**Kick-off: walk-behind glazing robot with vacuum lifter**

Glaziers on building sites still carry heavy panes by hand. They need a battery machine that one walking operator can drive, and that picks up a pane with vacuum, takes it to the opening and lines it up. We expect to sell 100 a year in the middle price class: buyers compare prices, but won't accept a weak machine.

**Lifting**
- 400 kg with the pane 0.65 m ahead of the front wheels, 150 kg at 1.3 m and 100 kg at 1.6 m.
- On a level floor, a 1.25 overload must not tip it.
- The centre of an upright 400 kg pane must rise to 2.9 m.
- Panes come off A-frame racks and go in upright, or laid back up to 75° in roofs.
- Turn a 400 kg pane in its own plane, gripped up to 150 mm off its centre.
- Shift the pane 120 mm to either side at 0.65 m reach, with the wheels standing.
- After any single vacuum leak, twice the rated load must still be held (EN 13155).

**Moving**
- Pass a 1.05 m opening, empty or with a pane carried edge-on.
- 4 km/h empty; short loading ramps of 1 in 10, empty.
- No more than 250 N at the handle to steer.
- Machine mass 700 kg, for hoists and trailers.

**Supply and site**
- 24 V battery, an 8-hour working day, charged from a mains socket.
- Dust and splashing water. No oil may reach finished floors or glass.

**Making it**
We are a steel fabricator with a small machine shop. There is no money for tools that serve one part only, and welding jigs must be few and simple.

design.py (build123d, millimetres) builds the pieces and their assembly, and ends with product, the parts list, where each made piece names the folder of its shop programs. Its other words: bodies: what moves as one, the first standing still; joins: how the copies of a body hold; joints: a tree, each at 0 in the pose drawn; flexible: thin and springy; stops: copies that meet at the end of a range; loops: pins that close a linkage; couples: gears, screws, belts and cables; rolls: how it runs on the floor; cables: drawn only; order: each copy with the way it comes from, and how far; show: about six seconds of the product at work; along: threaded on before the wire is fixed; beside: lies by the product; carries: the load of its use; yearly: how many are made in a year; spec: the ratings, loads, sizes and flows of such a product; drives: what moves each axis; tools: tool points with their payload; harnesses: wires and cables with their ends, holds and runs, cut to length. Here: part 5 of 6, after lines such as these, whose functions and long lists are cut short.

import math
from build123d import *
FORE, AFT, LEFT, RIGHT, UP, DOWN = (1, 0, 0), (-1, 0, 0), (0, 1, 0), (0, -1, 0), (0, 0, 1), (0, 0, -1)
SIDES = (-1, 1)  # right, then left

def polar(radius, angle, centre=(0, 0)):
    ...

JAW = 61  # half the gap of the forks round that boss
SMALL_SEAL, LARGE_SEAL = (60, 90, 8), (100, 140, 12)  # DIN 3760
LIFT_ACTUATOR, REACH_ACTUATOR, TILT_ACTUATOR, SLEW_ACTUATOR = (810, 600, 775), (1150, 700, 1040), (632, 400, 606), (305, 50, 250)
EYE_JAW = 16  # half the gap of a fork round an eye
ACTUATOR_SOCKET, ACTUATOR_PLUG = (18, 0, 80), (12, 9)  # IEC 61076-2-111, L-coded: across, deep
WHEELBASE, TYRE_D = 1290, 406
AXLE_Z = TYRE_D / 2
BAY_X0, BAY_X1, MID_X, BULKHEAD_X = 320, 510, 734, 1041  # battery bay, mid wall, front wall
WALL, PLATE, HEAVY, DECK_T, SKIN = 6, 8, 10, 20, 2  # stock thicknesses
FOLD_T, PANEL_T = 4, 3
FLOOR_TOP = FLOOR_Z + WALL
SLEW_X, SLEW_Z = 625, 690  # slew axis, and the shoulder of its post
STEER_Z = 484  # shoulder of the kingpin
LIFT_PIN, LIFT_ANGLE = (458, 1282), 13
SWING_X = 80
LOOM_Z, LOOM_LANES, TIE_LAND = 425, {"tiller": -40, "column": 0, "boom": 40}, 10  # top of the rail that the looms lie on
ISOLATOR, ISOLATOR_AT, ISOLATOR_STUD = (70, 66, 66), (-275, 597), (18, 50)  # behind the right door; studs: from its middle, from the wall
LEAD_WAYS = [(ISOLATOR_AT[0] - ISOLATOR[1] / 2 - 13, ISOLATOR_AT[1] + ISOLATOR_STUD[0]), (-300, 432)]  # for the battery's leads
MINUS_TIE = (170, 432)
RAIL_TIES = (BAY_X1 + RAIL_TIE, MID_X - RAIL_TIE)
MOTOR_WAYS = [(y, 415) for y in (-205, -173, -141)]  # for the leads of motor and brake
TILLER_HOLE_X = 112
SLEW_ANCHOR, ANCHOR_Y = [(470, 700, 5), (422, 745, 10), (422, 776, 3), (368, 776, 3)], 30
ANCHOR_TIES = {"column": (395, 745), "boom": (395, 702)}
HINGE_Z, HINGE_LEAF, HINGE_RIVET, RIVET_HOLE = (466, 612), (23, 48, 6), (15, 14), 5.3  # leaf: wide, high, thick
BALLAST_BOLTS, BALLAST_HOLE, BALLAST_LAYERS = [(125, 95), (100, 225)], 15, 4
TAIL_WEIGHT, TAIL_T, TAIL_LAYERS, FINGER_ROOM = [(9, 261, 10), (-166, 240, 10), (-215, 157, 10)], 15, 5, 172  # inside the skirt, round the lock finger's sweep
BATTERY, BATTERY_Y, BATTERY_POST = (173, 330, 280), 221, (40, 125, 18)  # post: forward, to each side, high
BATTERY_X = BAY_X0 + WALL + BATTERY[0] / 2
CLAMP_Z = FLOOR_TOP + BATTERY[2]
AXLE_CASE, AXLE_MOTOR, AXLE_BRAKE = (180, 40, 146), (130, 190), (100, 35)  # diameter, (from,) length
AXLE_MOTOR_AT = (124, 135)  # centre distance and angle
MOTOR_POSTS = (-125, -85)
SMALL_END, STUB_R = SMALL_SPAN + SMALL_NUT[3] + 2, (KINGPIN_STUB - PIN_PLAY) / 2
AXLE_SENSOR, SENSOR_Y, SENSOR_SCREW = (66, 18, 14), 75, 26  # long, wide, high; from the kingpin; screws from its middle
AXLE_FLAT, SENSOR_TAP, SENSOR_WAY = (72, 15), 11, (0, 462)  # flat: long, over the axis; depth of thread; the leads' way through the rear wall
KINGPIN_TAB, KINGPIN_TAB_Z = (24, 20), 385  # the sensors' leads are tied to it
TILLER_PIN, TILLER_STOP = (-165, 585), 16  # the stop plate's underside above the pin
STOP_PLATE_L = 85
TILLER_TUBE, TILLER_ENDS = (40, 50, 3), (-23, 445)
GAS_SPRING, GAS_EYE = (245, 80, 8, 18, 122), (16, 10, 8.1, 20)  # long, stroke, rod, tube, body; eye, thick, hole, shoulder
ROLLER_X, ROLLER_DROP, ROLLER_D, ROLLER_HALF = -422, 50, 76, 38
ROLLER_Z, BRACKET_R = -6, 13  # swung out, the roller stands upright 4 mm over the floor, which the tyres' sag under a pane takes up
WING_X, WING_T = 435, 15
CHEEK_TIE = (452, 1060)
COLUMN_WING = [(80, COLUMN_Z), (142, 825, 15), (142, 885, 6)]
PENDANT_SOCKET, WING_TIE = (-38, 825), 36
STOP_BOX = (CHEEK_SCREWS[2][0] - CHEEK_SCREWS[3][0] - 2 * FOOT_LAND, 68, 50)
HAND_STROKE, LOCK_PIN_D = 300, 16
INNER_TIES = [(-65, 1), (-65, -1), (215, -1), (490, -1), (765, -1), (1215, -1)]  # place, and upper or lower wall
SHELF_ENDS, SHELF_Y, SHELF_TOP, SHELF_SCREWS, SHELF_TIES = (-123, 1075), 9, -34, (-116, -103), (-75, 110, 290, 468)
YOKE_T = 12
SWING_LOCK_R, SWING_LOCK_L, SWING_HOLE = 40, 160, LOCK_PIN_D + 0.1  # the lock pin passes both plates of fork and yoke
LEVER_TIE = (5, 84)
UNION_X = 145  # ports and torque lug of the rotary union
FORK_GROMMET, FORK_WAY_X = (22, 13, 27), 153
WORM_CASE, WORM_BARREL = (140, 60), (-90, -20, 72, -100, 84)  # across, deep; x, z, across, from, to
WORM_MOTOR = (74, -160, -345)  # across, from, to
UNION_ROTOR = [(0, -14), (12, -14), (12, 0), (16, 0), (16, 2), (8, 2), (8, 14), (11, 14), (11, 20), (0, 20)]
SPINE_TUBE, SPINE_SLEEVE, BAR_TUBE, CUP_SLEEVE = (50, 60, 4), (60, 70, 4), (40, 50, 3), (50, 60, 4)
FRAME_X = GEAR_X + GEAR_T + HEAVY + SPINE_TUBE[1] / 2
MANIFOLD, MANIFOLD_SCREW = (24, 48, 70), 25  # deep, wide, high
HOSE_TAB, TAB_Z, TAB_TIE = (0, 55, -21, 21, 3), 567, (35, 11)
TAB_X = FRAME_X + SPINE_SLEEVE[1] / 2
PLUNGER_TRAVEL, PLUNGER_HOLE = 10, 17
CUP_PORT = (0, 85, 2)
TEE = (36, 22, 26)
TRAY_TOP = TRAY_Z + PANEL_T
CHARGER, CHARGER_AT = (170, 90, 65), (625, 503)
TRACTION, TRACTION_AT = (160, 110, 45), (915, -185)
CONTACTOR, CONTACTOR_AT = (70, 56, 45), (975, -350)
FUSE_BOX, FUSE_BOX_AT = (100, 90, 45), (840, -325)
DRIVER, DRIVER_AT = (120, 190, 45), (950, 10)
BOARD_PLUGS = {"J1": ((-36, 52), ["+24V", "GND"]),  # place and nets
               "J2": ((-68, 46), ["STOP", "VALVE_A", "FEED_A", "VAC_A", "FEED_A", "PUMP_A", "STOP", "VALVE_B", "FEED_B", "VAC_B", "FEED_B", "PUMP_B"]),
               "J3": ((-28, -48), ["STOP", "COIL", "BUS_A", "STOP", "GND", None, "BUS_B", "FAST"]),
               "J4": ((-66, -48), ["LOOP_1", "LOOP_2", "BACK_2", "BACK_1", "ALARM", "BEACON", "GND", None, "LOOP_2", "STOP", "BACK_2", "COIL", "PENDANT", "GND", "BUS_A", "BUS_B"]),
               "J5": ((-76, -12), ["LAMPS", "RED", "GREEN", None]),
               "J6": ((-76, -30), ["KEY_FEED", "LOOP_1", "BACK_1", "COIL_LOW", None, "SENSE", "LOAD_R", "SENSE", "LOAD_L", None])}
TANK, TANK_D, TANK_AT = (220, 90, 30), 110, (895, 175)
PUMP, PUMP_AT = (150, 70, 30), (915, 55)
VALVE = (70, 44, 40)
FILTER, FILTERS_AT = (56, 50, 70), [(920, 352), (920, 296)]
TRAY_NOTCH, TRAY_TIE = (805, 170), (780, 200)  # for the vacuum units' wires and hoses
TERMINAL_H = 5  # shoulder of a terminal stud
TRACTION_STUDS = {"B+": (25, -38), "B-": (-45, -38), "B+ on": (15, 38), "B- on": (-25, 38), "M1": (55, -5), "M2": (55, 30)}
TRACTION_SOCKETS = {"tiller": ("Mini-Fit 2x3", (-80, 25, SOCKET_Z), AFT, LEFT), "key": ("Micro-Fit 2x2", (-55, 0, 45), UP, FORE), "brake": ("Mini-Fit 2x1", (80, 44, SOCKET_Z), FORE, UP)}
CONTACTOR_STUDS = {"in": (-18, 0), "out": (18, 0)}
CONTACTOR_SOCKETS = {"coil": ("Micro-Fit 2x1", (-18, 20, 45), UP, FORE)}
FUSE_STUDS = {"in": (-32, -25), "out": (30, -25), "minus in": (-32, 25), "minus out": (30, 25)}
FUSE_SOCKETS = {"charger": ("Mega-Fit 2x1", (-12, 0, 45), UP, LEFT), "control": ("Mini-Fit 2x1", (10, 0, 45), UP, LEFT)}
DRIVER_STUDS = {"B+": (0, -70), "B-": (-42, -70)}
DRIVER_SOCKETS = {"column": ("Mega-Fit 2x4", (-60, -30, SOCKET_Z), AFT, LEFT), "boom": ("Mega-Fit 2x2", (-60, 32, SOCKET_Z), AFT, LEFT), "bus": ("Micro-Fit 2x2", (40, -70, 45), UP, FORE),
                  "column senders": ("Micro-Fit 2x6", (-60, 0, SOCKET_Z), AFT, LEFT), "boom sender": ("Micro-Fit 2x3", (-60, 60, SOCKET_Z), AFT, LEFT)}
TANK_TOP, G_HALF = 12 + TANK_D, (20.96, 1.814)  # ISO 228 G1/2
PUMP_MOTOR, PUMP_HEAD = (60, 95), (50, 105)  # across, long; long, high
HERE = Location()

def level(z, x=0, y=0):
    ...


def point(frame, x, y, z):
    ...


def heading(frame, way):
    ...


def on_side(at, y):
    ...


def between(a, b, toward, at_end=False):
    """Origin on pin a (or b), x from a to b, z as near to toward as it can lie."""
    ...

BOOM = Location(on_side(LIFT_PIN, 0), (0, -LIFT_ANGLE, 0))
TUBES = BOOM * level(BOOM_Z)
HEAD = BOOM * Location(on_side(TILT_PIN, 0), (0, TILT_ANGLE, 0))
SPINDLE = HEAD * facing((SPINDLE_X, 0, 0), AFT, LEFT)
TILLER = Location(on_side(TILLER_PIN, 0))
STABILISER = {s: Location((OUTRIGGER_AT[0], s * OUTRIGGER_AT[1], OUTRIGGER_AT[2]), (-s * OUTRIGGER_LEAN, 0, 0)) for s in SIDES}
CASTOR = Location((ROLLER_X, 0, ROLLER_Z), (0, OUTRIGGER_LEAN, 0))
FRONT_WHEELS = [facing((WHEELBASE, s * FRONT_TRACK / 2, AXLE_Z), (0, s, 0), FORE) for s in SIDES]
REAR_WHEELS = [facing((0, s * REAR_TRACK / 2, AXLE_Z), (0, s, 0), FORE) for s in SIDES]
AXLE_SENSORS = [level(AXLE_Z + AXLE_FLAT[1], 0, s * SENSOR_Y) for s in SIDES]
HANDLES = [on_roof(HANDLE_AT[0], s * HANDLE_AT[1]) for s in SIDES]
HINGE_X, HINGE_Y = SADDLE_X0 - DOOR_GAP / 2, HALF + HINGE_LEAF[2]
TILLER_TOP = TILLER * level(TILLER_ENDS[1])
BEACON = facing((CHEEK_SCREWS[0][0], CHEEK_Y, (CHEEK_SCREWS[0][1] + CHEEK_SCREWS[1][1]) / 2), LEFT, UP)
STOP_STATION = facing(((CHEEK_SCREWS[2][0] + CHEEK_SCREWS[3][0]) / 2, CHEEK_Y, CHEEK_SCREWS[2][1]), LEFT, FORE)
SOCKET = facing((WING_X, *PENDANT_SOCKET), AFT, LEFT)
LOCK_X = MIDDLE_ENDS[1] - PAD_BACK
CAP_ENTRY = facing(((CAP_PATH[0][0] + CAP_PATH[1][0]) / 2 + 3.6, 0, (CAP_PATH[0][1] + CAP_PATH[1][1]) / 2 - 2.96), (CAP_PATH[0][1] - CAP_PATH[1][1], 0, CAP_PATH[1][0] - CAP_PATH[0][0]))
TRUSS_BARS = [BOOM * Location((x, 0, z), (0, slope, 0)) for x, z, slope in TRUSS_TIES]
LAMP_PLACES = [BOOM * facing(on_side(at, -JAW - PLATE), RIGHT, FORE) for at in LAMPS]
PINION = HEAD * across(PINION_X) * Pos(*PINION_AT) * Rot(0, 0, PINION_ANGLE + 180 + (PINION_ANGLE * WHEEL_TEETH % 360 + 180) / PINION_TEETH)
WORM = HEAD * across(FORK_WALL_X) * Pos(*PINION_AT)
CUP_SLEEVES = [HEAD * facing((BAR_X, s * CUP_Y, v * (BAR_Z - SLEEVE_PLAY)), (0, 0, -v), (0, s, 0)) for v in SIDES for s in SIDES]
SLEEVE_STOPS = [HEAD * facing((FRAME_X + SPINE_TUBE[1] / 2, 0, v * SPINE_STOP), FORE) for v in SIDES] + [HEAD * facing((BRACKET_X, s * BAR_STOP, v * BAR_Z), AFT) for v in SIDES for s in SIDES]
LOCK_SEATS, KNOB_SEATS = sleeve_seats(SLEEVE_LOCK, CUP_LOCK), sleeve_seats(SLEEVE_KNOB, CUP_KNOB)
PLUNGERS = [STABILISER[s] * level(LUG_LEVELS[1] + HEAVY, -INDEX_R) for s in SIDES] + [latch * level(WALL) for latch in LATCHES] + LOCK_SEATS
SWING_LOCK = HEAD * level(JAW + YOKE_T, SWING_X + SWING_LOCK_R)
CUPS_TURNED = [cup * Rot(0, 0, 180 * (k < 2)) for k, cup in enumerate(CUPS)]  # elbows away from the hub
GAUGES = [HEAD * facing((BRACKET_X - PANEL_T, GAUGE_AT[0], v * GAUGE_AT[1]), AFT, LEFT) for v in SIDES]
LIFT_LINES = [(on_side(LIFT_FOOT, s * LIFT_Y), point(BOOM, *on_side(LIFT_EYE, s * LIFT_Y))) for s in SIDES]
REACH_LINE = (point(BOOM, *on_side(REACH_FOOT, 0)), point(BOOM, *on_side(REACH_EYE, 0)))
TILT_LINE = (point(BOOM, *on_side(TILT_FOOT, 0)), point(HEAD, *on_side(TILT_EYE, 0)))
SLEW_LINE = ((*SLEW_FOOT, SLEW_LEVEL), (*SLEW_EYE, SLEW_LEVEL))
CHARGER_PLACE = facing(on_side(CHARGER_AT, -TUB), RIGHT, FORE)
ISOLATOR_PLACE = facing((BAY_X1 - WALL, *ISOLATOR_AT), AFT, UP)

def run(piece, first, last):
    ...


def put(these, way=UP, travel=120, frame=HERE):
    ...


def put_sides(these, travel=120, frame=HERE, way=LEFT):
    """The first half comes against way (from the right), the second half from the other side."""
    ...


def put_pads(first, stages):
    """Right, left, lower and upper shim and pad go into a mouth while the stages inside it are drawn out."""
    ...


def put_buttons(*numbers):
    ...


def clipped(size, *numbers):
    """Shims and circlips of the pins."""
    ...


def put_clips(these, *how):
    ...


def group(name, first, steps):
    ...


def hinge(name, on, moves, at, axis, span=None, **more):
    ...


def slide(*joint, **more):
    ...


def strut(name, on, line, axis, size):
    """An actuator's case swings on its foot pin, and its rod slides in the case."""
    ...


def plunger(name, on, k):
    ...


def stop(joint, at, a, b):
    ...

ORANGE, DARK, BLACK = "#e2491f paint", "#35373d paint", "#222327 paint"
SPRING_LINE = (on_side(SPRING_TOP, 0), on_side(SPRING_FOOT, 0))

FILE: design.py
# The hand stage is set without a pane and with the boom sloping its way, 12 degrees down to draw it out and 18 up to push it in: it then takes under 100 N
JOINTS = [
    hinge("steering", "chassis", "steering", (0, 0, STEER_Z), UP, [-90, 90], holds_by="hand"),
    hinge("tiller", "steering", "tiller", on_side(TILLER_PIN, 0), RIGHT, [0, 65], holds_by="hand"),  # when it is let go, the gas spring raises it to its stop
    *strut("gas", "tiller", SPRING_LINE, LEFT, (GAS_SPRING[0] - GAS_SPRING[1], GAS_SPRING[1])),
    hinge("slew", "chassis", "column", (SLEW_X, 0, SLEW_Z), UP, [-6, 6]),
    *strut("slew", "chassis", SLEW_LINE, UP, SLEW_ACTUATOR),
    hinge("lift", "column", "boom", on_side(LIFT_PIN, 0), RIGHT, [-25 - LIFT_ANGLE, 70 - LIFT_ANGLE]),
    *strut("right lift", "column", LIFT_LINES[0], RIGHT, LIFT_ACTUATOR),
    *strut("left lift", "column", LIFT_LINES[1], RIGHT, LIFT_ACTUATOR),
    slide("telescope", "boom", "middle stage", tuple(TUBES.position), heading(BOOM, FORE), [0, REACH_ACTUATOR[1]]),
    slide("lock pin", "middle stage", "lock pin", point(TUBES, LOCK_X, 0, 0), RIGHT, [0, 130], loose=True),  # two balls in its tip keep it in until its button is pressed
    slide("hand extension", "middle stage", "inner stage", tuple(TUBES.position), heading(BOOM, FORE), [0, HAND_STROKE], after={"lock pin": 130}, holds_by=["Lock pin-1", "Inner tube-1"]),
    hinge("tilt", "inner stage", "yoke", tuple(HEAD.position), LEFT, [-36.8, 57.5]),  # from end switch to end switch of its actuator; with the lift, it turns the cups from facing the floor to facing the ceiling
    *strut("tilt", "inner stage", TILT_LINE, LEFT, TILT_ACTUATOR),
    hinge("swing", "yoke", "fork", point(HEAD, SWING_X, 0, 0), heading(HEAD, UP), [-90, 90], after={"swing lock": SWING_LOCK_L + 10}, holds_by=["Swing lock pin-1", "Yoke plate-1"]),
    slide("swing lock", "fork", "swing lock", tuple(SWING_LOCK.position), heading(SWING_LOCK, UP), [0, SWING_LOCK_L + 10], loose=True),  # kept in by its balls like the boom's lock pin
    hinge("rotation", "fork", "frame", tuple(SPINDLE.position), heading(HEAD, FORE), [-180, 180]),
    hinge("pinion", "fork", "pinion", tuple(PINION.position), heading(HEAD, FORE)),
]
STOPS = [
    stop("steering", 90, "Lock finger-1", "Lock rib-1"), stop("steering", -90, "Lock finger-1", "Lock rib-2"),
    stop("tiller", 0, "Tiller tube-1", "Tiller stop-1"), stop("tiller", 65, "Tiller tube-1", "Tiller stop-1"),
    stop("telescope", 0, "Reach rod-1", "Reach actuator-1"), stop("telescope", REACH_ACTUATOR[1], "Reach rod-1", "Reach actuator-1"),
    stop("hand extension", 0, "Nose cheek-1", "Middle tube-1"), stop("hand extension", HAND_STROKE, "Slide button-9", "Wear pad-8"),
    stop("swing", -90, "Upper fork plate-1", "Tilt lever-1"), stop("swing", 90, "Upper fork plate-1", "Tilt lever-2"),
]
for k, (s, hand) in enumerate(zip(SIDES, ("right", "left")), 1):
    JOINTS += [
        hinge(f"front {hand} wheel", "chassis", f"front {hand} wheel", tuple(FRONT_WHEELS[k - 1].position), LEFT),
        hinge(f"rear {hand} wheel", "steering", f"rear {hand} wheel", tuple(REAR_WHEELS[k - 1].position), LEFT),
        plunger(f"{hand} plunger", "chassis", k),
        hinge(f"{hand} stabiliser", "chassis", f"{hand} stabiliser", tuple(STABILISER[s].position), heading(STABILISER[s], (0, 0, -s)), [0, 90],
              after={f"{hand} plunger": PLUNGER_TRAVEL}, holds_by=[f"Plunger pin-{k}", f"Index sector-{k}"]),
        hinge(f"{hand} roller", f"{hand} stabiliser", f"{hand} roller", point(STABILISER[s], ROLLER_X, 0, ROLLER_Z), heading(STABILISER[s] * CASTOR, FORE)),
        hinge(f"{hand} door", "chassis", f"{hand} door", (HINGE_X, s * HINGE_Y, HINGE_Z[0]), (0, 0, -s), [0, 180], after={f"{hand} latch": PLUNGER_TRAVEL}, holds_by="hand"),  # latched when shut, free when open
        plunger(f"{hand} latch", f"{hand} door", k + 2),
    ]
    STOPS += [stop(f"{hand} stabiliser", at, f"Stabiliser arm-{k}", f"Stabiliser stop-{k}") for at in (0, 90)]
    STOPS += [stop(f"{hand} door", 0, f"{hand.title()} door-1", "Bay wall-1"), stop(f"{hand} door", 180, f"Hinge moving leaf-{2 * k}", f"Hinge fixed leaf-{2 * k}")]

# Chassis weldment
ORDER = [{"put": ["Floor-1"]}] + put(["Rear wall-1", "Bay wall-1"]) + put_sides([*run("Bay lug", 1, 4)]) + put(["Tub side-1", "Tub side-2"], UP, 560) + put(["Mid wall-1"], UP, 560) + put(["Loom rail-1", "Loom rail-2"], UP, 280) + put(["Slew shelf-1"], UP, 200) + put(["Slew housing-1"], UP, 260)
ORDER += put(["Slew deck-1"]) + put(["Bulkhead-1"], FORE) + put(["Tray bearer-1", "Tray bearer-2"]) + put(["Stabiliser stop-1", "Stabiliser stop-2", *run("Stabiliser lug", 1, 4)], AFT)
ORDER += put_sides(["Right rail-1", "Left rail-1"], 180) + put(["Axle horn-1", "Axle horn-2", "Guard gusset-1", "Guard gusset-2"], FORE) + put(["Axle pad-1", "Axle pad-2"], DOWN, 60) + put(["Mudguard-1"])
ORDER += put(["Rear deck-1"]) + put(["Steering housing-1"]) + put(["Lock rib-1", "Lock rib-2"], DOWN)
for k in range(1, TAIL_LAYERS + 1):
    ORDER += put([f"Tail weight-{k}", f"Deck weight-{k}", f"Deck weight-{k + TAIL_LAYERS}"], DOWN)
ORDER += put_sides(["Right skirt-1", "Left skirt-1"]) + put(["Backbone web-1", "Backbone web-2"], UP, 220) + put_sides(["Door catch-1", "Door catch-2"])
ORDER += put(["Backbone cap-1"], UP, 160) + put(["Slew anchor-1"]) + put(["Anchor lug-1", "Anchor lug-2"], RIGHT) + put(["Lashing ring-1", "Lashing ring-3"], RIGHT) + put(["Lashing ring-2", "Lashing ring-4"], LEFT)
ORDER += put(["Spirit level-1", "Tiller grommet-1", "Loom grommet-1"]) + put([*run("Lead grommet", 1, 5), "Sensor grommet-1"], FORE, 40) + put([*run("Clinch nut", 13, 15)], DOWN, 40)
# Steering and axles
ORDER += put_sides(["Small cup-1", "Small cup-2"], 60, way=UP) + put(["Small cone-1"], DOWN, 60) + put(["Small seal-1"], DOWN, 60)
ORDER += group("kingpin", ["Kingpin-1"], put(["Rear axle-1"], LEFT, 260) + put(["Lock finger-1"], UP, 160) + put(["Kingpin tab-1"], FORE, 30) + put(["Axle sensor-1", "Axle sensor-2"], UP, 40) + put([*run("Sensor screw", 1, 4)], UP, 40)) + put(["@kingpin"], DOWN, 165)
ORDER += put(["Small cone-2"]) + put(["Bearing shield-1"]) + put(["Small slotted nut-1"])
for k, (s, hand) in enumerate(zip(SIDES, ("right", "left")), 1):
    inner, outer = ([f"Wheel bearing outer-{n}", f"Wheel bearing inner-{n}"] for n in (2 * k - 1, 2 * k))
    ORDER += group(f"{hand} hub", [f"Rear hub-{k}"], put(inner, (0, -s, 0)) + put([f"Hub spacer-{k}"], (0, s, 0)) + put(outer, (0, s, 0)))
ORDER += put_sides(["@right hub", "@left hub"]) + put_sides(["Hub washer-1", "Hub washer-2"]) + put_sides(["Hub nut-1", "Hub nut-2"]) + put_sides(["Hub cap-1", "Hub cap-2"])
ORDER += put(["Transaxle-1", "Half shaft-1", "Half shaft-2"], DOWN, 100) + put([*run("Axle bolt", 1, 4)], DOWN, 60)
ORDER += group("steering arm", ["Steering block-1"], put_sides(["Steering cheek-1", "Steering cheek-2"]) + put(["Tiller stop-1"])) + put(["@steering arm"]) + put(["Cross pin-1"], RIGHT)
ORDER += group("tiller", ["Tiller tube-1"], put(["Tiller sleeve-1"], LEFT) + put(["Spring lug-1", "Spring lug-2"], AFT) + put(["Tube grommet-1"], FORE, 30) + put(["Tiller head-1", "Belly button-1", "Throttle wing-1", "Throttle wing-2"]) + put_sides(["Tiller head screw-1", "Tiller head screw-2"], 30))
ORDER += put(["@tiller"]) + put_sides(["Tiller bolt-1", "Tiller nut-1"]) + put(["Gas spring tube-1", "Gas spring rod-1"], AFT) + put(["Spring spacer-1", "Spring spacer-2"], AFT)
ORDER += put(["Spring foot bolt-1", "Spring top bolt-1"], RIGHT) + put(["Spring nut-1", "Spring nut-2"], LEFT)
# Stabilisers
for k, (s, hand) in enumerate(zip(SIDES, ("right", "left")), 1):
    arm = STABILISER[s]
    ORDER += group(f"{hand} stabiliser", [f"Stabiliser arm-{k}"], put([f"Index sector-{k}"], UP, 60, arm) + put([f"Roller bracket-{k}"], AFT)
                   + put([f"Roller fork-{k}", f"Roller-{k}"], DOWN, 100, arm * CASTOR) + put(run("Roller screw", 4 * k - 3, 4 * k), UP, 30, arm * CASTOR))
    ORDER += [{"put": [f"@{hand} stabiliser"], "path": [heading(arm, (-8, 0, 0)), heading(arm, (0, s * 180, 0))]}]
    ORDER += put([f"Lug pin-{k + 2}"], UP, 90, arm) + put_clips(clipped("Small", k + 6), DOWN, 20, arm) + put([f"Plunger body-{k}", f"Plunger pin-{k}"], UP, 25, arm)
# Batteries and ballast
ORDER += put_sides(["Battery-1", "Battery-2"], 400) + put(["Battery clamp-1", "Battery clamp-2"], UP, 280) + put([*run("Clamp screw", 1, 4)], FORE, 30)
ORDER += put(["Isolator-1", "Isolator knob-1"], RIGHT, 180) + put(["Isolator screw-1", "Isolator screw-2"], AFT, 100)
for k, s in enumerate(SIDES, 1):
    ORDER += group(f"bay end {k}", [f"Bay end-{k}"], put([f"Kick strip-{k}"], (0, s, 0)) + put(run("Kick screw", 2 * k - 1, 2 * k), (0, s, 0))) + put([f"@bay end {k}"], (0, s, 0))
ORDER += put_sides([*run("Bay screw", 1, 4)], 30, way=RIGHT)
for k in range(1, BALLAST_LAYERS + 1):
    ORDER += put([f"Ballast plate-{k}", f"Ballast plate-{k + BALLAST_LAYERS}"], UP, 180)
ORDER += put([*run("Ballast washer", 1, 4)]) + put([*run("Ballast bolt", 1, 4)], UP, 160)
# Column: the chassis is on trestles, and press and socket come straight up through the floor's hatch; then the wheels
ORDER += put(["Large cup-1"]) + put(["Large cup-2"], DOWN, 420) + put(["Large cone-1"]) + put(["Large seal-1"])
ORDER += group("column", ["Column foot-1"], put(["Slew post-1", "Slew jaw-1"], DOWN) + put(["Column web-1", "Column web-2"]) + put(["Column cheek-1", "Column cheek-2"]) + put(["Column wing-1"], AFT) + put_sides(["Lift lug-1", "Lift lug-2"])
               + put(["Pendant socket-1"], AFT) + put(["Pendant holder-1"], RIGHT) + put(["Holder screw-1", "Holder screw-2"], RIGHT) + put(["Beacon base-1", "Beacon lens-1"], LEFT) + put(["Stop box-1", "Stop button-1"], LEFT) + put([*run("Station screw", 1, 4)], LEFT))
ORDER += put(["@column"], UP, 320) + put(["Large cone-2"], DOWN, 420) + put(["Large slotted nut-1"], DOWN, 420) + put(["Floor cover-1"], DOWN, 60) + put([*run("Floor cover screw", 1, 4)], DOWN, 30)
ORDER += put_sides(["Tyre-1", "Rim-1", "Tyre-2", "Rim-2"]) + put_sides([*run("Wheel nut", 1, 8)]) + put_sides(["Tyre-3", "Rim-3", "Tyre-4", "Rim-4"]) + put_sides([*run("Wheel bolt", 1, 8)])
# Vacuum units and electrics
ORDER += put(["Vacuum tank-1", "Vacuum tank-2", "Valve block-1", "Valve block-2"], UP, 320) + put(["Vacuum pump-1", "Vacuum pump-2"], UP, 320) + put([*run("Floor screw", 1, 8)], UP, 30)
ORDER += group("tray", ["Electrics tray-1"], put([*run("Standoff", 1, 6), *run("Clinch nut", 1, 12)], DOWN) + put(["Control board-1"]) + put([*run("Board screw", 1, 6)])
               + put(["Traction controller-1", "Contactor-1", "Fuse box-1", "Actuator driver-1", "Vacuum filter-1", "Vacuum filter-2"]) + put([*run("Unit screw", 1, 12)]))
ORDER += put(["Charger-1"], RIGHT, 200) + put(["Charger screw-1", "Charger screw-2"], RIGHT, 200) + put(["@tray"], UP, 320) + put([*run("Tray screw", 1, 4)])
ORDER += [{"put": ["Slew actuator-1", "Slew rod-1"], "turn": {"at": SLEW_LINE[1], "axis": UP, "angle": 17}, "path": [(-70, 0, 0), (0, -200, 0)]}]
ORDER += put(["Eye pin-3", "Eye pin-4"], UP, 60) + put_clips(clipped("Small", 3, 4), DOWN, 15)
# Boom
ORDER += group("chain", ["Loom shelf-1"], put(["Energy chain-1", "Chain bracket-1"], UP, 30, BOOM) + put(["Short chain screw-1"], UP, 30, BOOM) + put(["Shelf glide-1"], DOWN, 30, BOOM))
ORDER += group("inner stage", ["Inner tube-1"], put_sides(["Nose cheek-1", "Nose cheek-2"]) + put(["Nose tube-1", "Nose tube-2"], LEFT)
               + put_buttons(5, 6, 7, 8, 9)
               + put(["@chain"], AFT, 1250, BOOM) + put(["Long chain screw-1"], UP, 30, BOOM))
ORDER += group("middle stage", ["Middle tube-1"], put_sides(["Middle collar-1", "Middle collar-2"]) + put_sides(["Pad strap-3", "Pad strap-4"], 120, BOOM, UP) + put_buttons(1, 2, 3, 4, 10, 11, 12)
               + put(["@inner stage"], FORE, 1350, BOOM) + put_pads(5, ["chain", "inner stage"]) + put_sides([*run("Pad washer", 5, 8)]) + put_sides([*run("Side pad screw", 5, 8)]) + put_sides([*run("Flat pad screw", 5, 8)], 20, BOOM, UP) + put(["Lock pin-1"], RIGHT))
ORDER += group("boom", ["Outer tube-1"], put_sides(["Outer collar-1", "Outer collar-2"]) + put_sides(["Right gusset-1", "Left gusset-1"]) + put_sides(["Pivot ear-1", "Pivot ear-2"]) + put(["Boom boss-1"], LEFT) + put_sides(["Lifting ear-1", "Lifting ear-2"])
               + put_sides(["Pad strap-1", "Pad strap-2"], 120, BOOM, UP) + put(["Reach lug-1", "Reach lug-2", "Lug rib-1", "Lug rib-2", "Collar tie-1"], DOWN, 80, BOOM) + put_sides(["Bush-1", "Bush-2"])
               + put(["@middle stage"], FORE, 1250, BOOM) + put_pads(1, ["chain", "inner stage", "middle stage"]) + put_sides([*run("Pad washer", 1, 4)], 25) + put_sides([*run("Side pad screw", 1, 4)], 25) + put_sides([*run("Flat pad screw", 1, 4)], 20, BOOM, UP)
               + put(["Shelf spacer-1", "Shelf spacer-2"], AFT, 60, BOOM) + put(["Shelf screw-1", "Shelf screw-2"], DOWN, 50, BOOM)
               + put(["Reach actuator-1", "Reach rod-1"], DOWN, 120, BOOM) + put(["Short spacer-3", "Short spacer-4"], DOWN, 60, BOOM) + put(["Eye pin-1", "Reach pin-1"], RIGHT) + put_clips(clipped("Small", 1, 11), LEFT, 15))
ORDER += put(["@boom"], UP, 450) + put(["Pivot pin-1"], RIGHT, 160) + put_clips(clipped("Large", 1), LEFT, 10)
ORDER += put(["Lift actuator-1", "Lift actuator-2", "Lift rod-1", "Lift rod-2"], (0.8, 0, -0.6), 80, BOOM) + put(["Short spacer-1", "Short spacer-2"], DOWN, 40) + put(["Lift spacer-1", "Lift spacer-2"], DOWN, 60)
ORDER += put_sides(["Foot pin-1", "Foot pin-2"]) + put_sides(["Lug pin-1", "Lug pin-2"])
for k, s in enumerate(SIDES):
    ORDER += [{"put": [copy], "path": [(0, -8 * s, 0), (0, 0, -120)]} for copy in clipped("Small", 5 + k)]
    ORDER += [{"put": [copy], "path": [(0, -8 * s, 0), (0, 0, 80), (-200, 0, 0)]} for copy in clipped("Small", 9 + k)]
# Head
ORDER += group("truss", ["Truss plate-1"], put([*run("Truss tie", 1, 3)], LEFT) + put(["Truss plate-2"], LEFT) + put(["Red lamp-1", "Green lamp-1"], RIGHT) + put([*run("Lamp screw", 1, 4)], RIGHT))
ORDER += put(["@truss"], UP, 300, BOOM) + put(["Truss pin-1", "Truss pin-2"], RIGHT, 160) + put_clips(clipped("Large", 3, 4), LEFT, 15)
ORDER += group("yoke", ["Yoke plate-1"], put(["Yoke cheek-1", "Yoke cheek-2"], UP, 60, HEAD) + put(["Yoke boss-1"], LEFT) + put(["Yoke boss-2"], UP, 120, HEAD) + put(["Yoke plate-2"], UP, 60, HEAD) + put(["Tilt lever-1", "Tilt lever-2"], UP, 60, HEAD)
               + put_sides(["Bush-3", "Bush-4"]) + put_sides(["Bush-5", "Bush-6"], 30, HEAD, UP))
ORDER += put(["@yoke"], FORE, 150, HEAD) + put(["Truss pin-3"], RIGHT, 160) + put_clips(clipped("Large", 5), LEFT, 15)
ORDER += put(["Tilt actuator-1", "Tilt rod-1"], (0.28, 0, 0.96), 240, BOOM) + put(["Tilt spacer-1", "Tilt spacer-2"], UP, 80, BOOM) + put(["Truss pin-4", "Eye pin-2"], RIGHT, 160) + put_clips(clipped("Small", 2), LEFT, 15) + put_clips(clipped("Large", 6), LEFT, 15)
ORDER += group("spine", ["Spine-1"], put(["Hub plate-1"], AFT, 60, HEAD) + put_sides(["Spine plug-1", "Spine plug-2"], 40, HEAD, UP))
ORDER += group("union", ["Union rotor-1", "Union stator-1"], [])

ORDER += group("fork", ["Fork wall-1"], put(["Spindle housing-1"], AFT, 80, HEAD) + put_sides(["Lower fork plate-1", "Upper fork plate-1"], 30, HEAD, UP) + put(["Fork grommet-1"], UP, 30, HEAD)
               + put_sides(["Small cup-3", "Small cup-4"], 60, HEAD, AFT) + put(["Small cone-3"], FORE, 60, HEAD) + put(["Small seal-2"], FORE, 60, HEAD) + put(["Spindle-1"], FORE, 120, HEAD)
               + put(["Small cone-4"], AFT, 60, HEAD) + put(["Bearing shield-2"], AFT, 60, HEAD) + put(["Small slotted nut-2"], AFT, 60, HEAD) + put(["@union"], AFT, 60, HEAD) + put(["Union screw-1"], DOWN, 40, HEAD)
               + put(["Worm gearbox-1", "Worm motor-1", "Worm shaft-1"], AFT, 120, HEAD) + put([*run("Motor screw", 1, 4)], FORE, 60, HEAD)
               + put(["Pinion-1"], FORE, 60, HEAD) + put(["Pinion washer-1"], FORE, 60, HEAD) + put(["Pinion screw-1"], FORE, 60, HEAD)
               + put(["Gear wheel-1"], FORE, 60, HEAD) + put(["Pinion guard-1"], FORE, 60, HEAD) + put(["Guard screw-1", "Guard screw-2"], FORE, 60, HEAD)
               + put(["@spine"], FORE, 60, HEAD) + put([*run("Hub bolt", 1, 4)], FORE, 120, HEAD) + put(["Manifold-1"], FORE, 60, HEAD) + put(["Manifold screw-1", "Manifold screw-2"], FORE, 60, HEAD))
ORDER += put(["@fork"], FORE, 200, HEAD) + put(["Swing pin-1"], UP, 150, HEAD) + put_clips(clipped("Large", 2), DOWN, 15, HEAD) + put(["Swing lock pin-1"], UP, SWING_LOCK_L + 10, HEAD)
for k, v in enumerate(SIDES, 1):
    ORDER += group(f"crossbar {k}", [f"Crossbar-{k}"], put([f"Spine sleeve-{k}", f"Gauge bracket-{k}"], AFT, 60, HEAD) + put([f"Plunger boss-{k}", f"Knob boss-{k}"], RIGHT)
                   + put([f"Hose tab-{k}", f"Gauge tee-{k}"], FORE, 60, HEAD) + put([f"Gauge-{k}", f"Gauge dial-{k}"], AFT, 60, HEAD))
    ORDER += put([f"@crossbar {k}"], (0, 0, v), 300, HEAD)
for k, sleeve in enumerate(CUP_SLEEVES, 1):
    ORDER += group(f"cup {k}", [f"Cup sleeve-{k}"], put([f"Cup flange-{k}"], FORE, 60, HEAD) + put([f"Plunger boss-{k + 2}", f"Knob boss-{k + 2}"], UP, 60, sleeve)
                   + put([f"Cup plate-{k}", f"Cup lip-{k}"], FORE, 60, HEAD) + put(run("Cup screw", 2 * k - 1, 2 * k), AFT, 80, HEAD))
    ORDER += put([f"@cup {k}"], FORE, 140, sleeve)
for k, (lock, knob) in enumerate(zip(LOCK_SEATS, KNOB_SEATS), 1):
    ORDER += put([f"Plunger body-{k + 4}", f"Plunger pin-{k + 4}"], UP, 30, lock) + put([f"Stop screw-{k}"], UP, 20, SLEEVE_STOPS[k - 1]) + put([f"Star knob-{k}"], UP, 30, knob)
# Covers
ORDER += group("tail cap", ["Tail cap-1"], put(["Cap grommet-1"], UP, 20, TUBES * CAP_ENTRY)) + put(["@tail cap"], AFT, 80, BOOM) + put_sides([*run("Cap screw", 1, 4)], 20)
ORDER += put_sides(["Right saddle panel-1", "Left saddle panel-1"], 420) + put([*run("Saddle screw", 1, 4)], UP, 30)
ORDER += group("front cover", ["Front cover-1"], put(["Cover seal-1"], AFT, 30)) + [{"put": ["@front cover"], "path": [(0, 0, 10), (420, 0, 0)]}] + put([*run("Cover screw", 1, 3)])
for k, (s, hand) in enumerate(zip(SIDES, ("right", "left")), 1):
    latch, out = PLUNGERS[k + 1], (0, s, 0)
    ORDER += group(f"{hand} door", [f"{hand.title()} door-1"], put([f"Latch boss-{k}"], UP, 30, latch) + put([f"Door handle-{k}"]) + put(run("Handle screw", 2 * k - 1, 2 * k), DOWN, 30, HANDLES[0])
                   + put(run("Hinge fixed leaf", 2 * k - 1, 2 * k) + run("Hinge moving leaf", 2 * k - 1, 2 * k), out) + put(run("Door rivet", 4 * k - 3, 4 * k), out))
    ORDER += put([f"@{hand} door"], out, 380) + put(run("Panel rivet", 4 * k - 3, 4 * k), out) + put([f"Plunger body-{k + 2}", f"Plunger pin-{k + 2}"], UP, 30, latch)
ORDER += put(["Pendant-1", "Pendant stop-1"]) + put(["Pendant plug-1"], AFT, 40)


def end(on, by, at, out, frame=HERE, row=None, **more):
    return {"on": on, "by": by, "at": point(frame, *at), "out": heading(frame, out), **({"row": heading(frame, row)} if row else {}), **more}


def tie(on, at, along, frame=HERE, **more):
    return {"tie": on, "at": point(frame, *at), "along": heading(frame, along), **more}


def via(frame, *points):
    return [point(frame, *p) for p in points]


def on_stud(unit, name, out):
    size, at, studs, _ = TRAY_UNITS[unit]
    return end(f"{unit}-1", "ring M8", (*studs[name], size[2] + TERMINAL_H), out, level(TRAY_TOP, *at), UP)


def in_socket(unit, name, **more):
    _, at, _, places = TRAY_UNITS[unit]
    plug, mouth, out, row = places[name]
    return end(f"{unit}-1", plug, mouth, out, level(TRAY_TOP, *at), row, **more)


def on_battery(k, post, out):
    return end(f"Battery-{k}", "ring M8", (BATTERY_X + BATTERY_POST[0], SIDES[k - 1] * BATTERY_Y + post * BATTERY_POST[1], CLAMP_Z + 6), out, row=UP)


def on_actuator(copy, line, motor, **more):
    return end(copy, "M12 power 5", ACTUATOR_SOCKET, AFT, between(*line, motor), **more)


def on_valve(k, by, s, z):
    """On the rear (-1) or front (1) face of a valve block."""
    return end(f"Valve block-{k}", by, (TANK_AT[0] + s * VALVE[0] / 2, SIDES[k - 1] * TANK_AT[1], FLOOR_TOP + TANK_TOP + z), (s, 0, 0))


def on_filter(k, z):
    return end(f"Vacuum filter-{k}", "fitting", (-FILTER[0] / 2, 15, z), AFT, level(TRAY_TOP, *FILTERS_AT[k - 1]))


def on_isolator(s, out):
    """On its lower (-1) or upper (1) stud."""
    return end("Isolator-1", "ring M8", point(ISOLATOR_PLACE, s * ISOLATOR_STUD[0], 1 - ISOLATOR[1] / 2 - TERMINAL_H, ISOLATOR_STUD[1]), out, row=RIGHT)


def lane(name, d):
    """A loom's ties on the rail, and on the slew anchor where it leaves the backbone."""
    ties = {key: tie(rail, (x, LOOM_LANES[name], LOOM_Z + d / 2), FORE) for key, rail, x in zip(("bay", "mid"), run("Loom rail", 1, 2), RAIL_TIES)}
    return {**ties, "deck": tie("Slew anchor-1", on_side(ANCHOR_TIES[name], d / 2 - ANCHOR_Y), FORE)} if name in ANCHOR_TIES else ties


def on_the_machine(places, **more):
    """Ends or holds that are closed once boom and head are on."""
    return {name: {**place, "after": "Cap screw-1", **more} for name, place in places.items()}


def coil(path, radius, pitches):
    """Quarter turns of a coiled cord along a path; its pitch opens from the first value to the second."""
    line, points, s = Edge.make_spline([Vector(p) for p in path]), [], 0
    while s < line.length:
        share, angle = s / line.length, 90 * len(points)
        frame, pitch = between(line @ share, line @ share + line % share, FORE), pitches[0] + (pitches[1] - pitches[0]) * share ** 2
        points.append(["chassis", point(frame, 0, *polar(radius, angle)), heading(frame, Vector(pitch / math.tau, *polar(radius, angle + 90)).normalized())])
        s += pitch / 4
    return points


def on_tab(k, s):
    """The tie on the right (-1) or left (1) side of a hose tab."""
    return tie(f"Hose tab-{k}", (TAB_X + TAB_TIE[0], s * (PANEL_T / 2 + 5), SIDES[k - 1] * (TAB_Z - s * TAB_TIE[1])), UP, HEAD)


def cup_hose(name, colour, a, way, b, **holds):
    """Its points are in the head's frame."""
    return harness(name, "Star knob-6", a, [point(HEAD, *p) if isinstance(p, tuple) else p for p in way], b, holds=holds, cables=[hose("a", "b", colour)])


def on_manifold(s, v):
    return end("Manifold-1", "fitting", (PORT_X, s * MANIFOLD[1] / 2, v * MANIFOLD[2] / 5), (0, s, 0), HEAD)


def on_tee(k, s):
    return end(f"Gauge tee-{k}", "fitting", (s * TEE[0] / 2, 0, -PANEL_T - 18), (s, 0, 0), GAUGES[k - 1])


def on_cup(k, out=LEFT):
    """The elbow swivels: out is the way it points on the cup."""
    return end(f"Cup plate-{k}", "fitting", (10 * out[0], CUP_PORT[1] + 9 * out[1], CUP_PORT[2]), out, CUPS_TURNED[k - 1])


def harness(name, after, a, way, b, **more):
    return {"name": name, "after": after, "ends": {"a": a, "b": b}, "runs": [["a", *way, "b"]], **more}


def power_lead(name, net, size, a, way, b, **more):
    return harness(name, "Tray screw-1", a, way, b, wires=[[net, "a.1", "b.1", size, 63]], **more)


def hose(a, b, colour):
    return {"kind": f"PU hose 6x4 {colour}", "d": 6, "from": a, "to": b}


def cable(kind, a, b, cores, amps):
    """Cores are (net, colour), from pin 1 on at both ends."""
    return {"kind": kind, "from": a, "to": b, "cores": [[net, str(k), str(k), colour, amps] for k, (net, colour) in enumerate(cores, 1)]}


def from_board(ref, to, pins, size="AWG22 flex", amps=0.3):
    """Wires from pins of a plug of the board to pins 1, 2 ... of another end."""
    nets = [BOARD_PLUGS[ref][1][pin - 1] for pin in pins]
    return [[net, f"{ref}.{pin}", f"{to}.{k}", f"{size} {WIRE_COLOURS.get(net, 'black')}", amps] for k, (pin, net) in enumerate(zip(pins, nets), 1)]


def motor_pair(name, first, size, amps):
    return [[f"{name.upper()}_{k}", f"driver.{first + k - 1}", f"{name}.{k}", f"{size} flex black", amps] for k in (1, 2)]


def sender(name, first):
    """The three wires of an actuator's position potentiometer."""
    return [[f"{name.upper()}_{net}", f"senders.{first + k}", f"{name}.{k + 3}", f"AWG22 flex {colour}", 0.01] for k, (net, colour) in enumerate([("REF", "orange"), ("WIPER", "violet"), ("LOW", "blue")])]


TRAY_UNITS = {"Fuse box": (FUSE_BOX, FUSE_BOX_AT, FUSE_STUDS, FUSE_SOCKETS), "Contactor": (CONTACTOR, CONTACTOR_AT, CONTACTOR_STUDS, CONTACTOR_SOCKETS),
              "Traction controller": (TRACTION, TRACTION_AT, TRACTION_STUDS, TRACTION_SOCKETS), "Actuator driver": (DRIVER, DRIVER_AT, DRIVER_STUDS, DRIVER_SOCKETS)}
WIRE_COLOURS = {net: colour for colour, nets in {"red": "+24V FEED_A FEED_B", "brown": "KEY_FEED PENDANT LAMPS SENSE ALARM", "yellow": "LOOP_1 LOOP_2 STOP", "blue": "COIL BACK_2 BACK_1 COIL_LOW",
                                                 "white": "BUS_A", "green": "BUS_B", "grey": "VAC_A VAC_B LOAD_R LOAD_L FAST"}.items() for net in nets.split()}
ON_BOARD = {ref: {"board": "Control board-1", "ref": ref} for ref in BOARD_PLUGS}
PORT_X = FRAME_X + (SPINE_TUBE[1] + MANIFOLD[0]) / 2
PENDANT_LEAD = [(365, -75, 805), (290, -215, 715), (215, -330, 675), (150, -395, 590), (55, -420, 355), (-45, -440, 120), (-150, -545, 22), (-255, -705, 15), (-375, -905, 19)]
MOTOR_AXIS = level(AXLE_Z, WHEELBASE) * Pos(*on_side(polar(*AXLE_MOTOR_AT), 0))

# Supply rails
#   BAT+    two 12 V 130 Ah batteries in series, 24 V, through the isolator to the fuse box; the charger feeds it through 20 A
#   B+      BAT+ through 70 A and the contactor, 63 A without end and 150 A for seconds: traction controller and actuator driver
#   +24V    BAT+ through 10 A to the board; there logic, ALARM, PENDANT, LAMPS, SENSE and KEY_FEED each have a resettable fuse
#   FEED_A, FEED_B  +24V through 4 A each: one pump and its vacuum switch, which starts it without the processor; key and stop buttons leave them on
#   ALARM   the beacon, which sounds unless the processor hushes it, and on its own cell if ALARM fails
#   STOP    KEY_FEED through the key and one contact of each stop button (tiller, column, pendant): contactor coil, release valves, traction controller's key input;
#           the coil returns through the second contact of each
# Loads
#   transaxle motor 63 A and its brake: traction controller, motor leads and brake cable; throttle: its inputs, steering loom
#   lift (2 x 16 A), reach (16 A) and slew (6 A) actuators, at 20% duty, and their potentiometers: driver channels 1 to 4, column loom
#   tilt actuator (16 A) with its potentiometer, and rotation motor (16 A): driver channels 5 and 6, boom loom
#   pumps, release valves and vacuum switches: board J2, vacuum loom; lamps: J5, boom loom; stop box, beacon and pendant: J4, column loom
#   key, belly button and both axle sensors: J6, steering loom
# Limits
#   Overload: under 0.7 kN on the rear wheels, which 102 to 104% of the chart's load leaves, or with a sensor's loop open, only the moves that shorten the reach run, and the beacon sounds
#   Travel: the traction controller creeps at 0.25 m/s unless the board pulls FAST low, which it does only with no vacuum drawn and the boom in and below 30 degrees
#   Stopping: at creep, the controller slows at 0.5 m/s2 and sets the spring brake at standstill, after key-off or a stop button too; the board halts the driver at once,
#           and the contactor drops out 0.6 s after its coil is cut (IEC 60204-1, category 1)
#   The driver stops each axis at the ends of its range, and both lift actuators if they differ by 1 mm
# The actuators' wires are listed with their rms current at that duty, and the pendant's RS-485 pair is twisted in its loom
HARNESSES = [
    power_lead("Battery link", "BAT12", "25 mm2 flex black", on_battery(1, 1, LEFT), [180], on_battery(2, -1, RIGHT)),
    power_lead("Battery plus", "BAT24", "25 mm2 flex red", on_battery(1, -1, AFT), [250, (365, -335, 500)], on_isolator(-1, AFT)),
    power_lead("Isolator lead", "BAT+", "25 mm2 flex red", on_isolator(1, FORE), [405, (BAY_X1, *LEAD_WAYS[0]), (640, -350, 560)], on_stud("Fuse box", "in", AFT)),
    power_lead("Battery minus", "GND", "25 mm2 flex black", on_battery(2, 1, RIGHT), [180, "left", 355, "right", 465, (465, -260, 432), (BAY_X1, *LEAD_WAYS[1])], on_stud("Fuse box", "minus in", AFT),
               holds={name: tie("Bay wall-1", (BAY_X1 - WALL - 5, s * MINUS_TIE[0], MINUS_TIE[1]), LEFT) for name, s in zip(("right", "left"), SIDES)}),
    power_lead("Contactor feed", "BAT+", "25 mm2 flex red", on_stud("Fuse box", "out", FORE), [67], on_stud("Contactor", "in", AFT)),
    power_lead("Traction plus", "B+", "25 mm2 flex red", on_stud("Contactor", "out", LEFT), [125], on_stud("Traction controller", "B+", RIGHT)),
    power_lead("Traction minus", "GND", "25 mm2 flex black", on_stud("Fuse box", "minus out", LEFT), [55], on_stud("Traction controller", "B-", RIGHT)),
    power_lead("Driver plus", "B+", "25 mm2 flex red", on_stud("Traction controller", "B+ on", LEFT), [71], on_stud("Actuator driver", "B+", RIGHT)),
    power_lead("Driver minus", "GND", "25 mm2 flex black", on_stud("Traction controller", "B- on", LEFT), [71], on_stud("Actuator driver", "B-", RIGHT)),
    power_lead("Motor lead 1", "M1", "25 mm2 flex black", on_stud("Traction controller", "M1", FORE), [260, (BULKHEAD_X, *MOTOR_WAYS[0])], end("Transaxle-1", "ring M6", (0, MOTOR_POSTS[0], AXLE_MOTOR[0] / 2 + 10), AFT, MOTOR_AXIS, UP)),
    power_lead("Motor lead 2", "M2", "25 mm2 flex black", on_stud("Traction controller", "M2", FORE), [265, (BULKHEAD_X, *MOTOR_WAYS[1])], end("Transaxle-1", "ring M6", (0, MOTOR_POSTS[1], AXLE_MOTOR[0] / 2 + 10), AFT, MOTOR_AXIS, UP)),
    harness("Brake cable", "Tray screw-1", in_socket("Traction controller", "brake"), [220, (BULKHEAD_X, *MOTOR_WAYS[2])], end("Transaxle-1", "lead", (-AXLE_BRAKE[0] / 2, -168, 0), AFT, MOTOR_AXIS),
            cables=[cable("2x0.75 cable", "a", "b", [("BRAKE+", "brown"), ("BRAKE-", "blue")], 1)]),
    harness("Charger cable", "Tray screw-1", end("Charger-1", "lead", (CHARGER[0] / 2, 20, 40), FORE, CHARGER_PLACE), [165], in_socket("Fuse box", "charger"),
            wires=[["CHARGE", "a.1", "b.1", "AWG12 flex red", 15], ["GND", "a.2", "b.2", "AWG12 flex black", 15]]),
    harness("Board supply", "Tray screw-1", in_socket("Fuse box", "control"), [640, (855, -270, 500), (875, 180, 480)], ON_BOARD["J1"],
            wires=[["+24V", "a.1", "b.1", "AWG16 flex red", 6], ["GND", "a.2", "b.2", "AWG16 flex black", 6]]),
    {"name": "Control loom", "after": "Tray screw-1",
     "ends": {"J3": ON_BOARD["J3"], "coil": in_socket("Contactor", "coil"), "key": in_socket("Traction controller", "key"), "bus": in_socket("Actuator driver", "bus")},
     "holds": {"fork": {"at": (930, 10, 480), "along": LEFT}},
     "runs": [{"via": ["J3", 165, "fork"], "cover": "braid"}, {"via": ["fork", 115, "bus"], "cover": "twisted"}, ["fork", 245, "key"], ["fork", 375, (950, -280, 480), "coil"]],
     "wires": from_board("J3", "coil", (1, 2)) + from_board("J3", "key", (4, 8)) + from_board("J3", "bus", (3, 7, 5))},
    {"name": "Vacuum loom", "after": "Tray screw-1",
     "ends": {"J2": ON_BOARD["J2"], **{f"valve{k}": on_valve(k, "lead", -1, 34) for k in (1, 2)},
              **{f"pump{k}": end(f"Vacuum pump-{k}", "lead", (PUMP[0] / 2 - PUMP_HEAD[0] - PUMP_MOTOR[1], s * PUMP_AT[1], PUMP[2] + 34), AFT, level(FLOOR_TOP, PUMP_AT[0])) for k, s in enumerate(SIDES, 1)}},
     "holds": {"edge": tie("Electrics tray-1", (*TRAY_TIE, TRAY_TOP + 6), LEFT), "split": {"at": (780, 125, 340), "along": UP}},
     "runs": [{"via": ["J2", 185, (830, 255, 450), (785, 245, 410), "edge", 106, (780, 165, 397), "split"], "cover": "braid"}, {"via": ["split", 360, "valve1"], "cover": "braid"}, ["split", 115, "valve2"], ["split", 270, "pump1"], ["split", 195, "pump2"]],
     "wires": from_board("J2", "valve1", (1, 2, 3, 4)) + from_board("J2", "valve2", (7, 8, 9, 10)) + from_board("J2", "pump1", (5, 6), "AWG18 flex", 2.3) + from_board("J2", "pump2", (11, 12), "AWG18 flex", 2.3)},
    *[harness(f"Pump hose {k}", "Floor screw-1", end(f"Vacuum pump-{k}", "fitting", (PUMP_AT[0] + 46, s * PUMP_AT[1], FLOOR_TOP + PUMP_HEAD[1]), UP), [190, (975, s * 120, 290)], on_valve(k, "fitting", 1, 24),
              cables=[hose("a", "b", colour)]) for k, s, colour in ((1, -1, "red"), (2, 1, "blue"))],
    harness("Filter hose 1", "Tray screw-1", on_valve(1, "fitting", -1, 16), [725, (795, -120, 290), (765, 90, 350), (762, 180, 415), (790, 340, 420)], on_filter(1, 25), cables=[hose("a", "b", "red")]),
    harness("Filter hose 2", "Tray screw-1", on_valve(2, "fitting", -1, 16), [440, (800, 150, 290), (795, 130, 380), (805, 210, 425), (825, 295, 418)], on_filter(2, 25), cables=[hose("a", "b", "blue")]),

    {"name": "Steering loom", "after": "Tray screw-1",
     "ends": {"traction": in_socket("Traction controller", "tiller", fitted_in_place=True), "J6": {**ON_BOARD["J6"], "fitted_in_place": True}, "head": end("Tiller head-1", "lead", (0, 0, -45), DOWN, TILLER_TOP),
              **{f"sensor{k}": end(f"Axle sensor-{k}", "M8 3", (0, 0, AXLE_SENSOR[2]), UP, place, fitted_in_place=True, keyed="not needed: the two readings are added") for k, place in enumerate(AXLE_SENSORS, 1)}},
     "holds": {**lane("tiller", 8), "arm": tie("Tiller stop-1", (TILLER_TUBE[1] / 2 + STOP_PLATE_L - 35, 0, TILLER_STOP + WALL + 3.5), FORE, TILLER),
               "kingpin": tie("Kingpin tab-1", (SMALL_SEAL[0] / 2 + KINGPIN_TAB[0] + 3, 0, KINGPIN_TAB_Z), UP), "wall": {"by": "Sensor grommet-1", "at": (BAY_X0 + WALL / 2, *SENSOR_WAY), "along": FORE}},
     "runs": [["traction", 180, "mid"], {"via": ["J6", 290, (800, 60, 480), "mid"], "cover": "braid"},
              {"via": ["mid", 188, "bay", 850, (420, -25, 470), (300, -10, 560), (130, 0, 590), (TILLER_HOLE_X, 0, 660), (60, 0, 730), (-20, 0, 630), "arm", 490, (-122, 0, 640), (-140, 0, 680), (-165, 0, 740), "head"], "cover": "sleeve"},
              {"via": ["bay", 225, "wall", 360, (180, 0, 480), (90, 0, 440), "kingpin"], "cover": "sleeve"},
              *[{"via": ["kingpin", 165, (35, s * 40, 320), f"sensor{k}"], "cover": "sleeve"} for k, s in enumerate(SIDES, 1)]],
     "wires": from_board("J6", "head", (1, 2, 3, 4), "AWG24 flex", 0.8) + from_board("J6", "sensor1", (6, 7), amps=0.02) + from_board("J6", "sensor2", (8, 9), amps=0.02)
     + [[net, f"traction.{k}", f"head.{k + 4}", f"AWG24 flex {colour}", 0.05] for k, (net, colour) in enumerate([("THROTTLE_REF", "orange"), ("FORWARD", "green"), ("REVERSE", "violet"), ("THROTTLE", "white"), ("GND", "black")], 1)]},
    {"name": "Column loom", "after": "Small circlip-10",
     "ends": {"driver": in_socket("Actuator driver", "column"), "senders": in_socket("Actuator driver", "column senders"), "J4": ON_BOARD["J4"],
              "right": on_actuator("Lift actuator-1", LIFT_LINES[0], UP), "left": on_actuator("Lift actuator-2", LIFT_LINES[1], UP),
              "reach": on_actuator("Reach actuator-1", REACH_LINE, DOWN), "slew": on_actuator("Slew actuator-1", SLEW_LINE, RIGHT),
              "stop": end("Stop box-1", "lead", (-STOP_BOX[0] / 2, 18, 20), AFT, STOP_STATION), "beacon": end("Beacon base-1", "lead", (42, -16, 10), RIGHT, BEACON),
              "pendant": end("Pendant socket-1", "solder", (0, 0, -15), DOWN, SOCKET)},
     "holds": {**lane("column", 16), "wing": tie("Column wing-1", (WING_X - 5, WING_TIE, COLUMN_WING[-1][1] - 15), UP), "cheek": tie("Column cheek-2", (CHEEK_TIE[0] - 16, JAW + HEAVY / 2, CHEEK_TIE[1]), (-0.1, 0, 1))},
     "runs": [["driver", 170, "mid"], ["senders", 175, "mid"], {"via": ["J4", 235, "mid", 188, "bay", 425, (470, 0, 480), (473, -4, 680), (450, -20, 738), "deck"], "cover": "braid"},
              {"via": ["deck", 355, (320, -40, 770), (295, -80, 835), (360, -112, 885), "right"], "cover": "sleeve"},
              {"via": ["deck", 380, (320, 10, 770), (295, 80, 835), (360, 112, 885), "left"], "cover": "sleeve"},
              {"via": ["deck", 305, (325, -45, 735), (275, -120, 730), (305, -185, 742), "slew"], "cover": "sleeve"},
              {"via": ["deck", 205, (360, -10, 765), (400, 30, 810), "wing", 200, "cheek", 85, "stop"], "cover": "sleeve"}, {"via": ["cheek", 220, (412, 76, 1190), "beacon"], "cover": "sleeve"},
              {"via": ["wing", 195, (460, 10, 910), (490, -25, 860), "pendant"], "cover": "sleeve"},
              {"via": ["deck", 630, (300, -30, 750), (225, -30, 810), (290, -25, 910), (400, -10, 960), "reach"], "cover": "sleeve"}],
     "wires": motor_pair("right", 1, "AWG14", 8) + motor_pair("left", 3, "AWG14", 8) + motor_pair("reach", 5, "AWG14", 8) + motor_pair("slew", 7, "AWG16", 3)
     + sender("right", 1) + sender("left", 4) + sender("reach", 7) + sender("slew", 10)
     + from_board("J4", "stop", (1, 2, 3, 4), amps=0.8) + from_board("J4", "beacon", (5, 6, 7)) + from_board("J4", "pendant", range(9, 17), "AWG24 flex", 0.8)},
    # Tied into chain and inner tube on the bench, through loops left open in the tube's holes; its tails are threaded on as the boom is built, and plugged last
    {"name": "Boom loom", "after": "Long chain screw-1",
     "ends": on_the_machine({"driver": in_socket("Actuator driver", "boom"), "senders": in_socket("Actuator driver", "boom sender"), "J5": ON_BOARD["J5"], "tilt": on_actuator("Tilt actuator-1", TILT_LINE, DOWN, exit=LEFT),
              "turn": end("Worm motor-1", "ferrule", (WORM_BARREL[0] + WORM_MOTOR[0] / 2, WORM_MOTOR[1] - 25, WORM_BARREL[1]), FORE, WORM),
              "red": end("Red lamp-1", "spade 4.8", (0, 0, 0), DOWN, LAMP_PLACES[0], FORE), "green": end("Green lamp-1", "spade 4.8", (0, 0, 0), DOWN, LAMP_PLACES[1], FORE),
              **{f"filter{k}": on_filter(k, 55) for k in (1, 2)},
              **{f"union{k}": end("Union stator-1", "fitting", (UNION_X + 1, s * 6, 20), UP, HEAD) for k, s in enumerate(SIDES, 1)}}, fitted_in_place=True),
     "holds": {**{name: tie("Loom shelf-1", (x, SHELF_Y, SHELF_TOP + 10), FORE, TUBES, after="Loom shelf-1") for name, x in zip(("tail", "first", "second", "shelf"), SHELF_TIES)},
               **{name: tie("Inner tube-1", (x, SHELF_Y, 42) if s > 0 else (x, -14, -43), FORE, TUBES, after="Inner tube-1") for name, (x, s) in zip(("carrier", "floor", "rear", "middle", "front", "mouth"), INNER_TIES)},
               **on_the_machine({**lane("boom", 16), "truss": tie("Truss tie-3", (0, 0, WALL + 7.5), FORE, TRUSS_BARS[2]), "lamps": tie("Truss tie-2", (0, 0, WALL + 4), FORE, TRUSS_BARS[1]),
                                 "yoke": tie("Tilt lever-2", (LEVER_TIE[0], EYE_JAW + HEAVY + 7, LEVER_TIE[1]), FORE, HEAD),
                                 "fork": {"by": "Fork grommet-1", "at": point(HEAD, FORK_WAY_X, 0, JAW + YOKE_T / 2), "along": heading(HEAD, UP)}})},
     "runs": [["driver", 170, "mid"], ["senders", 175, "mid"], {"via": ["J5", 215, "mid"], "cover": "braid"}, ["filter1", 460, (805, 330, 465), (785, 90, 460), "mid"], ["filter2", 400, (820, 275, 475), (795, 90, 465), "mid"],
              {"via": ["mid", 188, "bay", 390, (465, 28, 480), (465, 18, 650), (442, -8, 698), "deck", 730, (310, -15, 740), (275, 0, 860), (305, 0, 1000), *via(TUBES * CAP_ENTRY, (0, 0, 0)), *via(TUBES, (-128, SHELF_Y, -20)), "tail"], "cover": "spiral"},
              {"via": ["tail", 186, "first", 181, "second", 178, "shelf"], "cover": "braid"}, {"via": ["shelf", 738, "carrier"], "chain": True},
              ["carrier", 150, *via(TUBES, (-110, -4, 0)), "floor"], {"via": ["floor", 280, "rear", 275, "middle", 275, "front", 450, "mouth"], "cover": "braid"},
              {"via": ["mouth", 250, *via(BOOM, (1258, 0, -95), (1228, 0, -25)), "truss"], "cover": "braid"},
              {"via": ["truss", 325, *via(BOOM, (1120, 0, 110)), "lamps", 410, *via(BOOM, (760, 45, 125), (640, 52, 145), (580, 62, 142)), "tilt"], "cover": "sleeve"}, ["lamps", 172, "red"], ["lamps", 137, "green"],
              {"via": ["truss", 340, *via(BOOM, (1180, 15, 130), (1290, 34, 150)), "yoke", 240, *via(HEAD, (70, 45, 115), (125, 45, 135), (150, 15, 118)), "fork"], "cover": "braid"},
              ["fork", 49, "union1"], ["fork", 49, "union2"], ["fork", 126, *via(HEAD, (155, -20, 49), (185, -65, 34)), "turn"]],
     "wires": motor_pair("tilt", 1, "AWG14", 8) + motor_pair("turn", 3, "AWG14", 8) + sender("tilt", 1) + from_board("J5", "red", (1, 2), amps=0.05) + from_board("J5", "green", (1, 3), amps=0.05),
     "cables": [hose(f"filter{k}", f"union{k}", "black") for k in (1, 2)]},
    *[harness(f"Spindle hose {k}", "Hub bolt-1", end("Union rotor-1", "fitting", (s * 4.5, 0, SMALL_END + UNION_ROTOR[0][1]), DOWN, SPINDLE, after="Union rotor-1"), [160],
              end("Manifold-1", "fitting", (FRAME_X + SPINE_TUBE[1] / 2, s * 4.5, 0), AFT, HEAD), cables=[hose("a", "b", colour)]) for k, s, colour in ((1, -1, "red"), (2, 1, "blue"))],
    cup_hose("Upper gauge hose", "red", on_manifold(1, 1), [725, (340, 150, 110), (350, 130, 310), "tab", 275, (380, 15, 636), (355, 60, 715)], on_tee(2, -1), tab=on_tab(2, 1)),
    cup_hose("Upper left hose", "red", on_tee(2, 1), [310, (365, 330, 810)], on_cup(4)),
    cup_hose("Upper right hose", "blue", on_manifold(-1, 1), [755, (340, -160, 110), (350, -140, 310), "tab", 510, (380, -15, 636), (365, -70, 715), (365, -170, 745), (375, -290, 718)], on_cup(3, FORE), tab=on_tab(2, -1)),
    cup_hose("Lower gauge hose", "blue", on_manifold(-1, -1), [795, (340, -170, -110), (350, -170, -320), "tab", 275, (380, 15, -636), (355, 60, -715)], on_tee(1, -1), tab=on_tab(1, -1)),
    cup_hose("Lower left hose", "blue", on_tee(1, 1), [310, (365, 330, -810)], on_cup(2)),
    cup_hose("Lower right hose", "red", on_manifold(1, -1), [795, (340, 180, -110), (350, 180, -320), "tab", 520, (385, 4, -610), (395, -8, -665), (380, -75, -735), (365, -180, -770), (375, -300, -725)], on_cup(1, AFT), tab=on_tab(1, 1)),
]


product = {
    "name": "Glazing robot",
    "yearly": 100,
    "pieces": {
        "Floor": {"folder": "floor", "material": "structural steel S355", "finish": DARK},
        "Rear wall": {"folder": "rear_wall", "material": "structural steel S355", "finish": DARK},
        "Bay wall": {"folder": "bay_wall", "material": "structural steel S355", "finish": DARK},
        "Bay end": {"folder": "bay_end", "material": "structural steel S355", "finish": DARK},
        "Bay lug": {"folder": "bay_lug", "material": "structural steel S355", "finish": DARK},
        "Bay screw": {"bought": "ISO4762 M6x16"},
        "Floor cover": {"folder": "floor_cover", "material": "mild steel S235", "finish": DARK},
        "Floor cover screw": {"bought": "ISO7380 M6x10"},
        "Kick strip": {"folder": "kick_strip", "material": "mild steel S235", "finish": DARK},
        "Tub side": {"folder": "tub_side", "material": "structural steel S355", "finish": DARK},
        "Mid wall": {"folder": "mid_wall", "material": "structural steel S355", "finish": DARK},
        "Loom rail": {"folder": "loom_rail", "material": "mild steel S235", "finish": DARK},
        "Slew shelf": {"folder": "slew_shelf", "material": "structural steel S355", "finish": DARK},
        "Slew deck": {"folder": "slew_deck", "material": "structural steel S355", "finish": DARK},
        "Slew housing": {"folder": "slew_housing", "material": "structural steel S355", "finish": DARK},
        "Bulkhead": {"folder": "bulkhead", "material": "structural steel S355", "finish": DARK},
        "Axle horn": {"folder": "axle_horn", "material": "structural steel S355", "finish": DARK},
        "Axle pad": {"folder": "axle_pad", "material": "structural steel S355", "finish": DARK},
        "Mudguard": {"folder": "mudguard", "material": "mild steel S235", "finish": DARK},
        "Right rail": {"folder": "right_rail", "material": "mild steel S235", "finish": DARK},
        "Left rail": {"folder": "left_rail", "material": "mild steel S235", "finish": DARK},
        "Rear deck": {"folder": "rear_deck", "material": "structural steel S355", "finish": DARK},
        "Left skirt": {"folder": "left_skirt", "material": "mild steel S235", "finish": DARK},
        "Right skirt": {"folder": "right_skirt", "material": "mild steel S235", "finish": DARK},
        "Lock rib": {"folder": "lock_rib", "material": "structural steel S355", "finish": DARK},
        "Steering housing": {"folder": "steering_housing", "material": "structural steel S355", "finish": DARK},
        "Backbone web": {"folder": "backbone_web", "material": "structural steel S355", "finish": DARK},
        "Backbone cap": {"folder": "backbone_cap", "material": "structural steel S355", "finish": DARK},
        "Slew anchor": {"folder": "slew_anchor", "material": "structural steel S355", "finish": DARK},
        "Anchor lug": {"folder": "anchor_lug", "material": "structural steel S355", "finish": DARK},
        "Lashing ring": {"bought": "weld-on lashing ring 1 t with its saddle", "material": "mild steel S235", "finish": DARK, "grams": 260},
        "Guard gusset": {"folder": "guard_gusset", "material": "structural steel S355", "finish": DARK},
        "Spirit level": {"bought": "circular spirit level 30 mm, self-adhesive", "material": "aluminium", "finish": "aluminium", "grams": 12},
        "Left saddle panel": {"folder": "left_saddle_panel", "material": "mild steel S235", "finish": DARK},
        "Right saddle panel": {"folder": "right_saddle_panel", "material": "mild steel S235", "finish": DARK},
        "Cover seal": {"bought": "self-adhesive EPDM edge seal 12 x 8, 1240 long", "material": "rubber EPDM", "finish": "black rubber", "grams": 95},
        "Front cover": {"folder": "front_cover", "material": "aluminium 5052-H32", "finish": ORANGE},
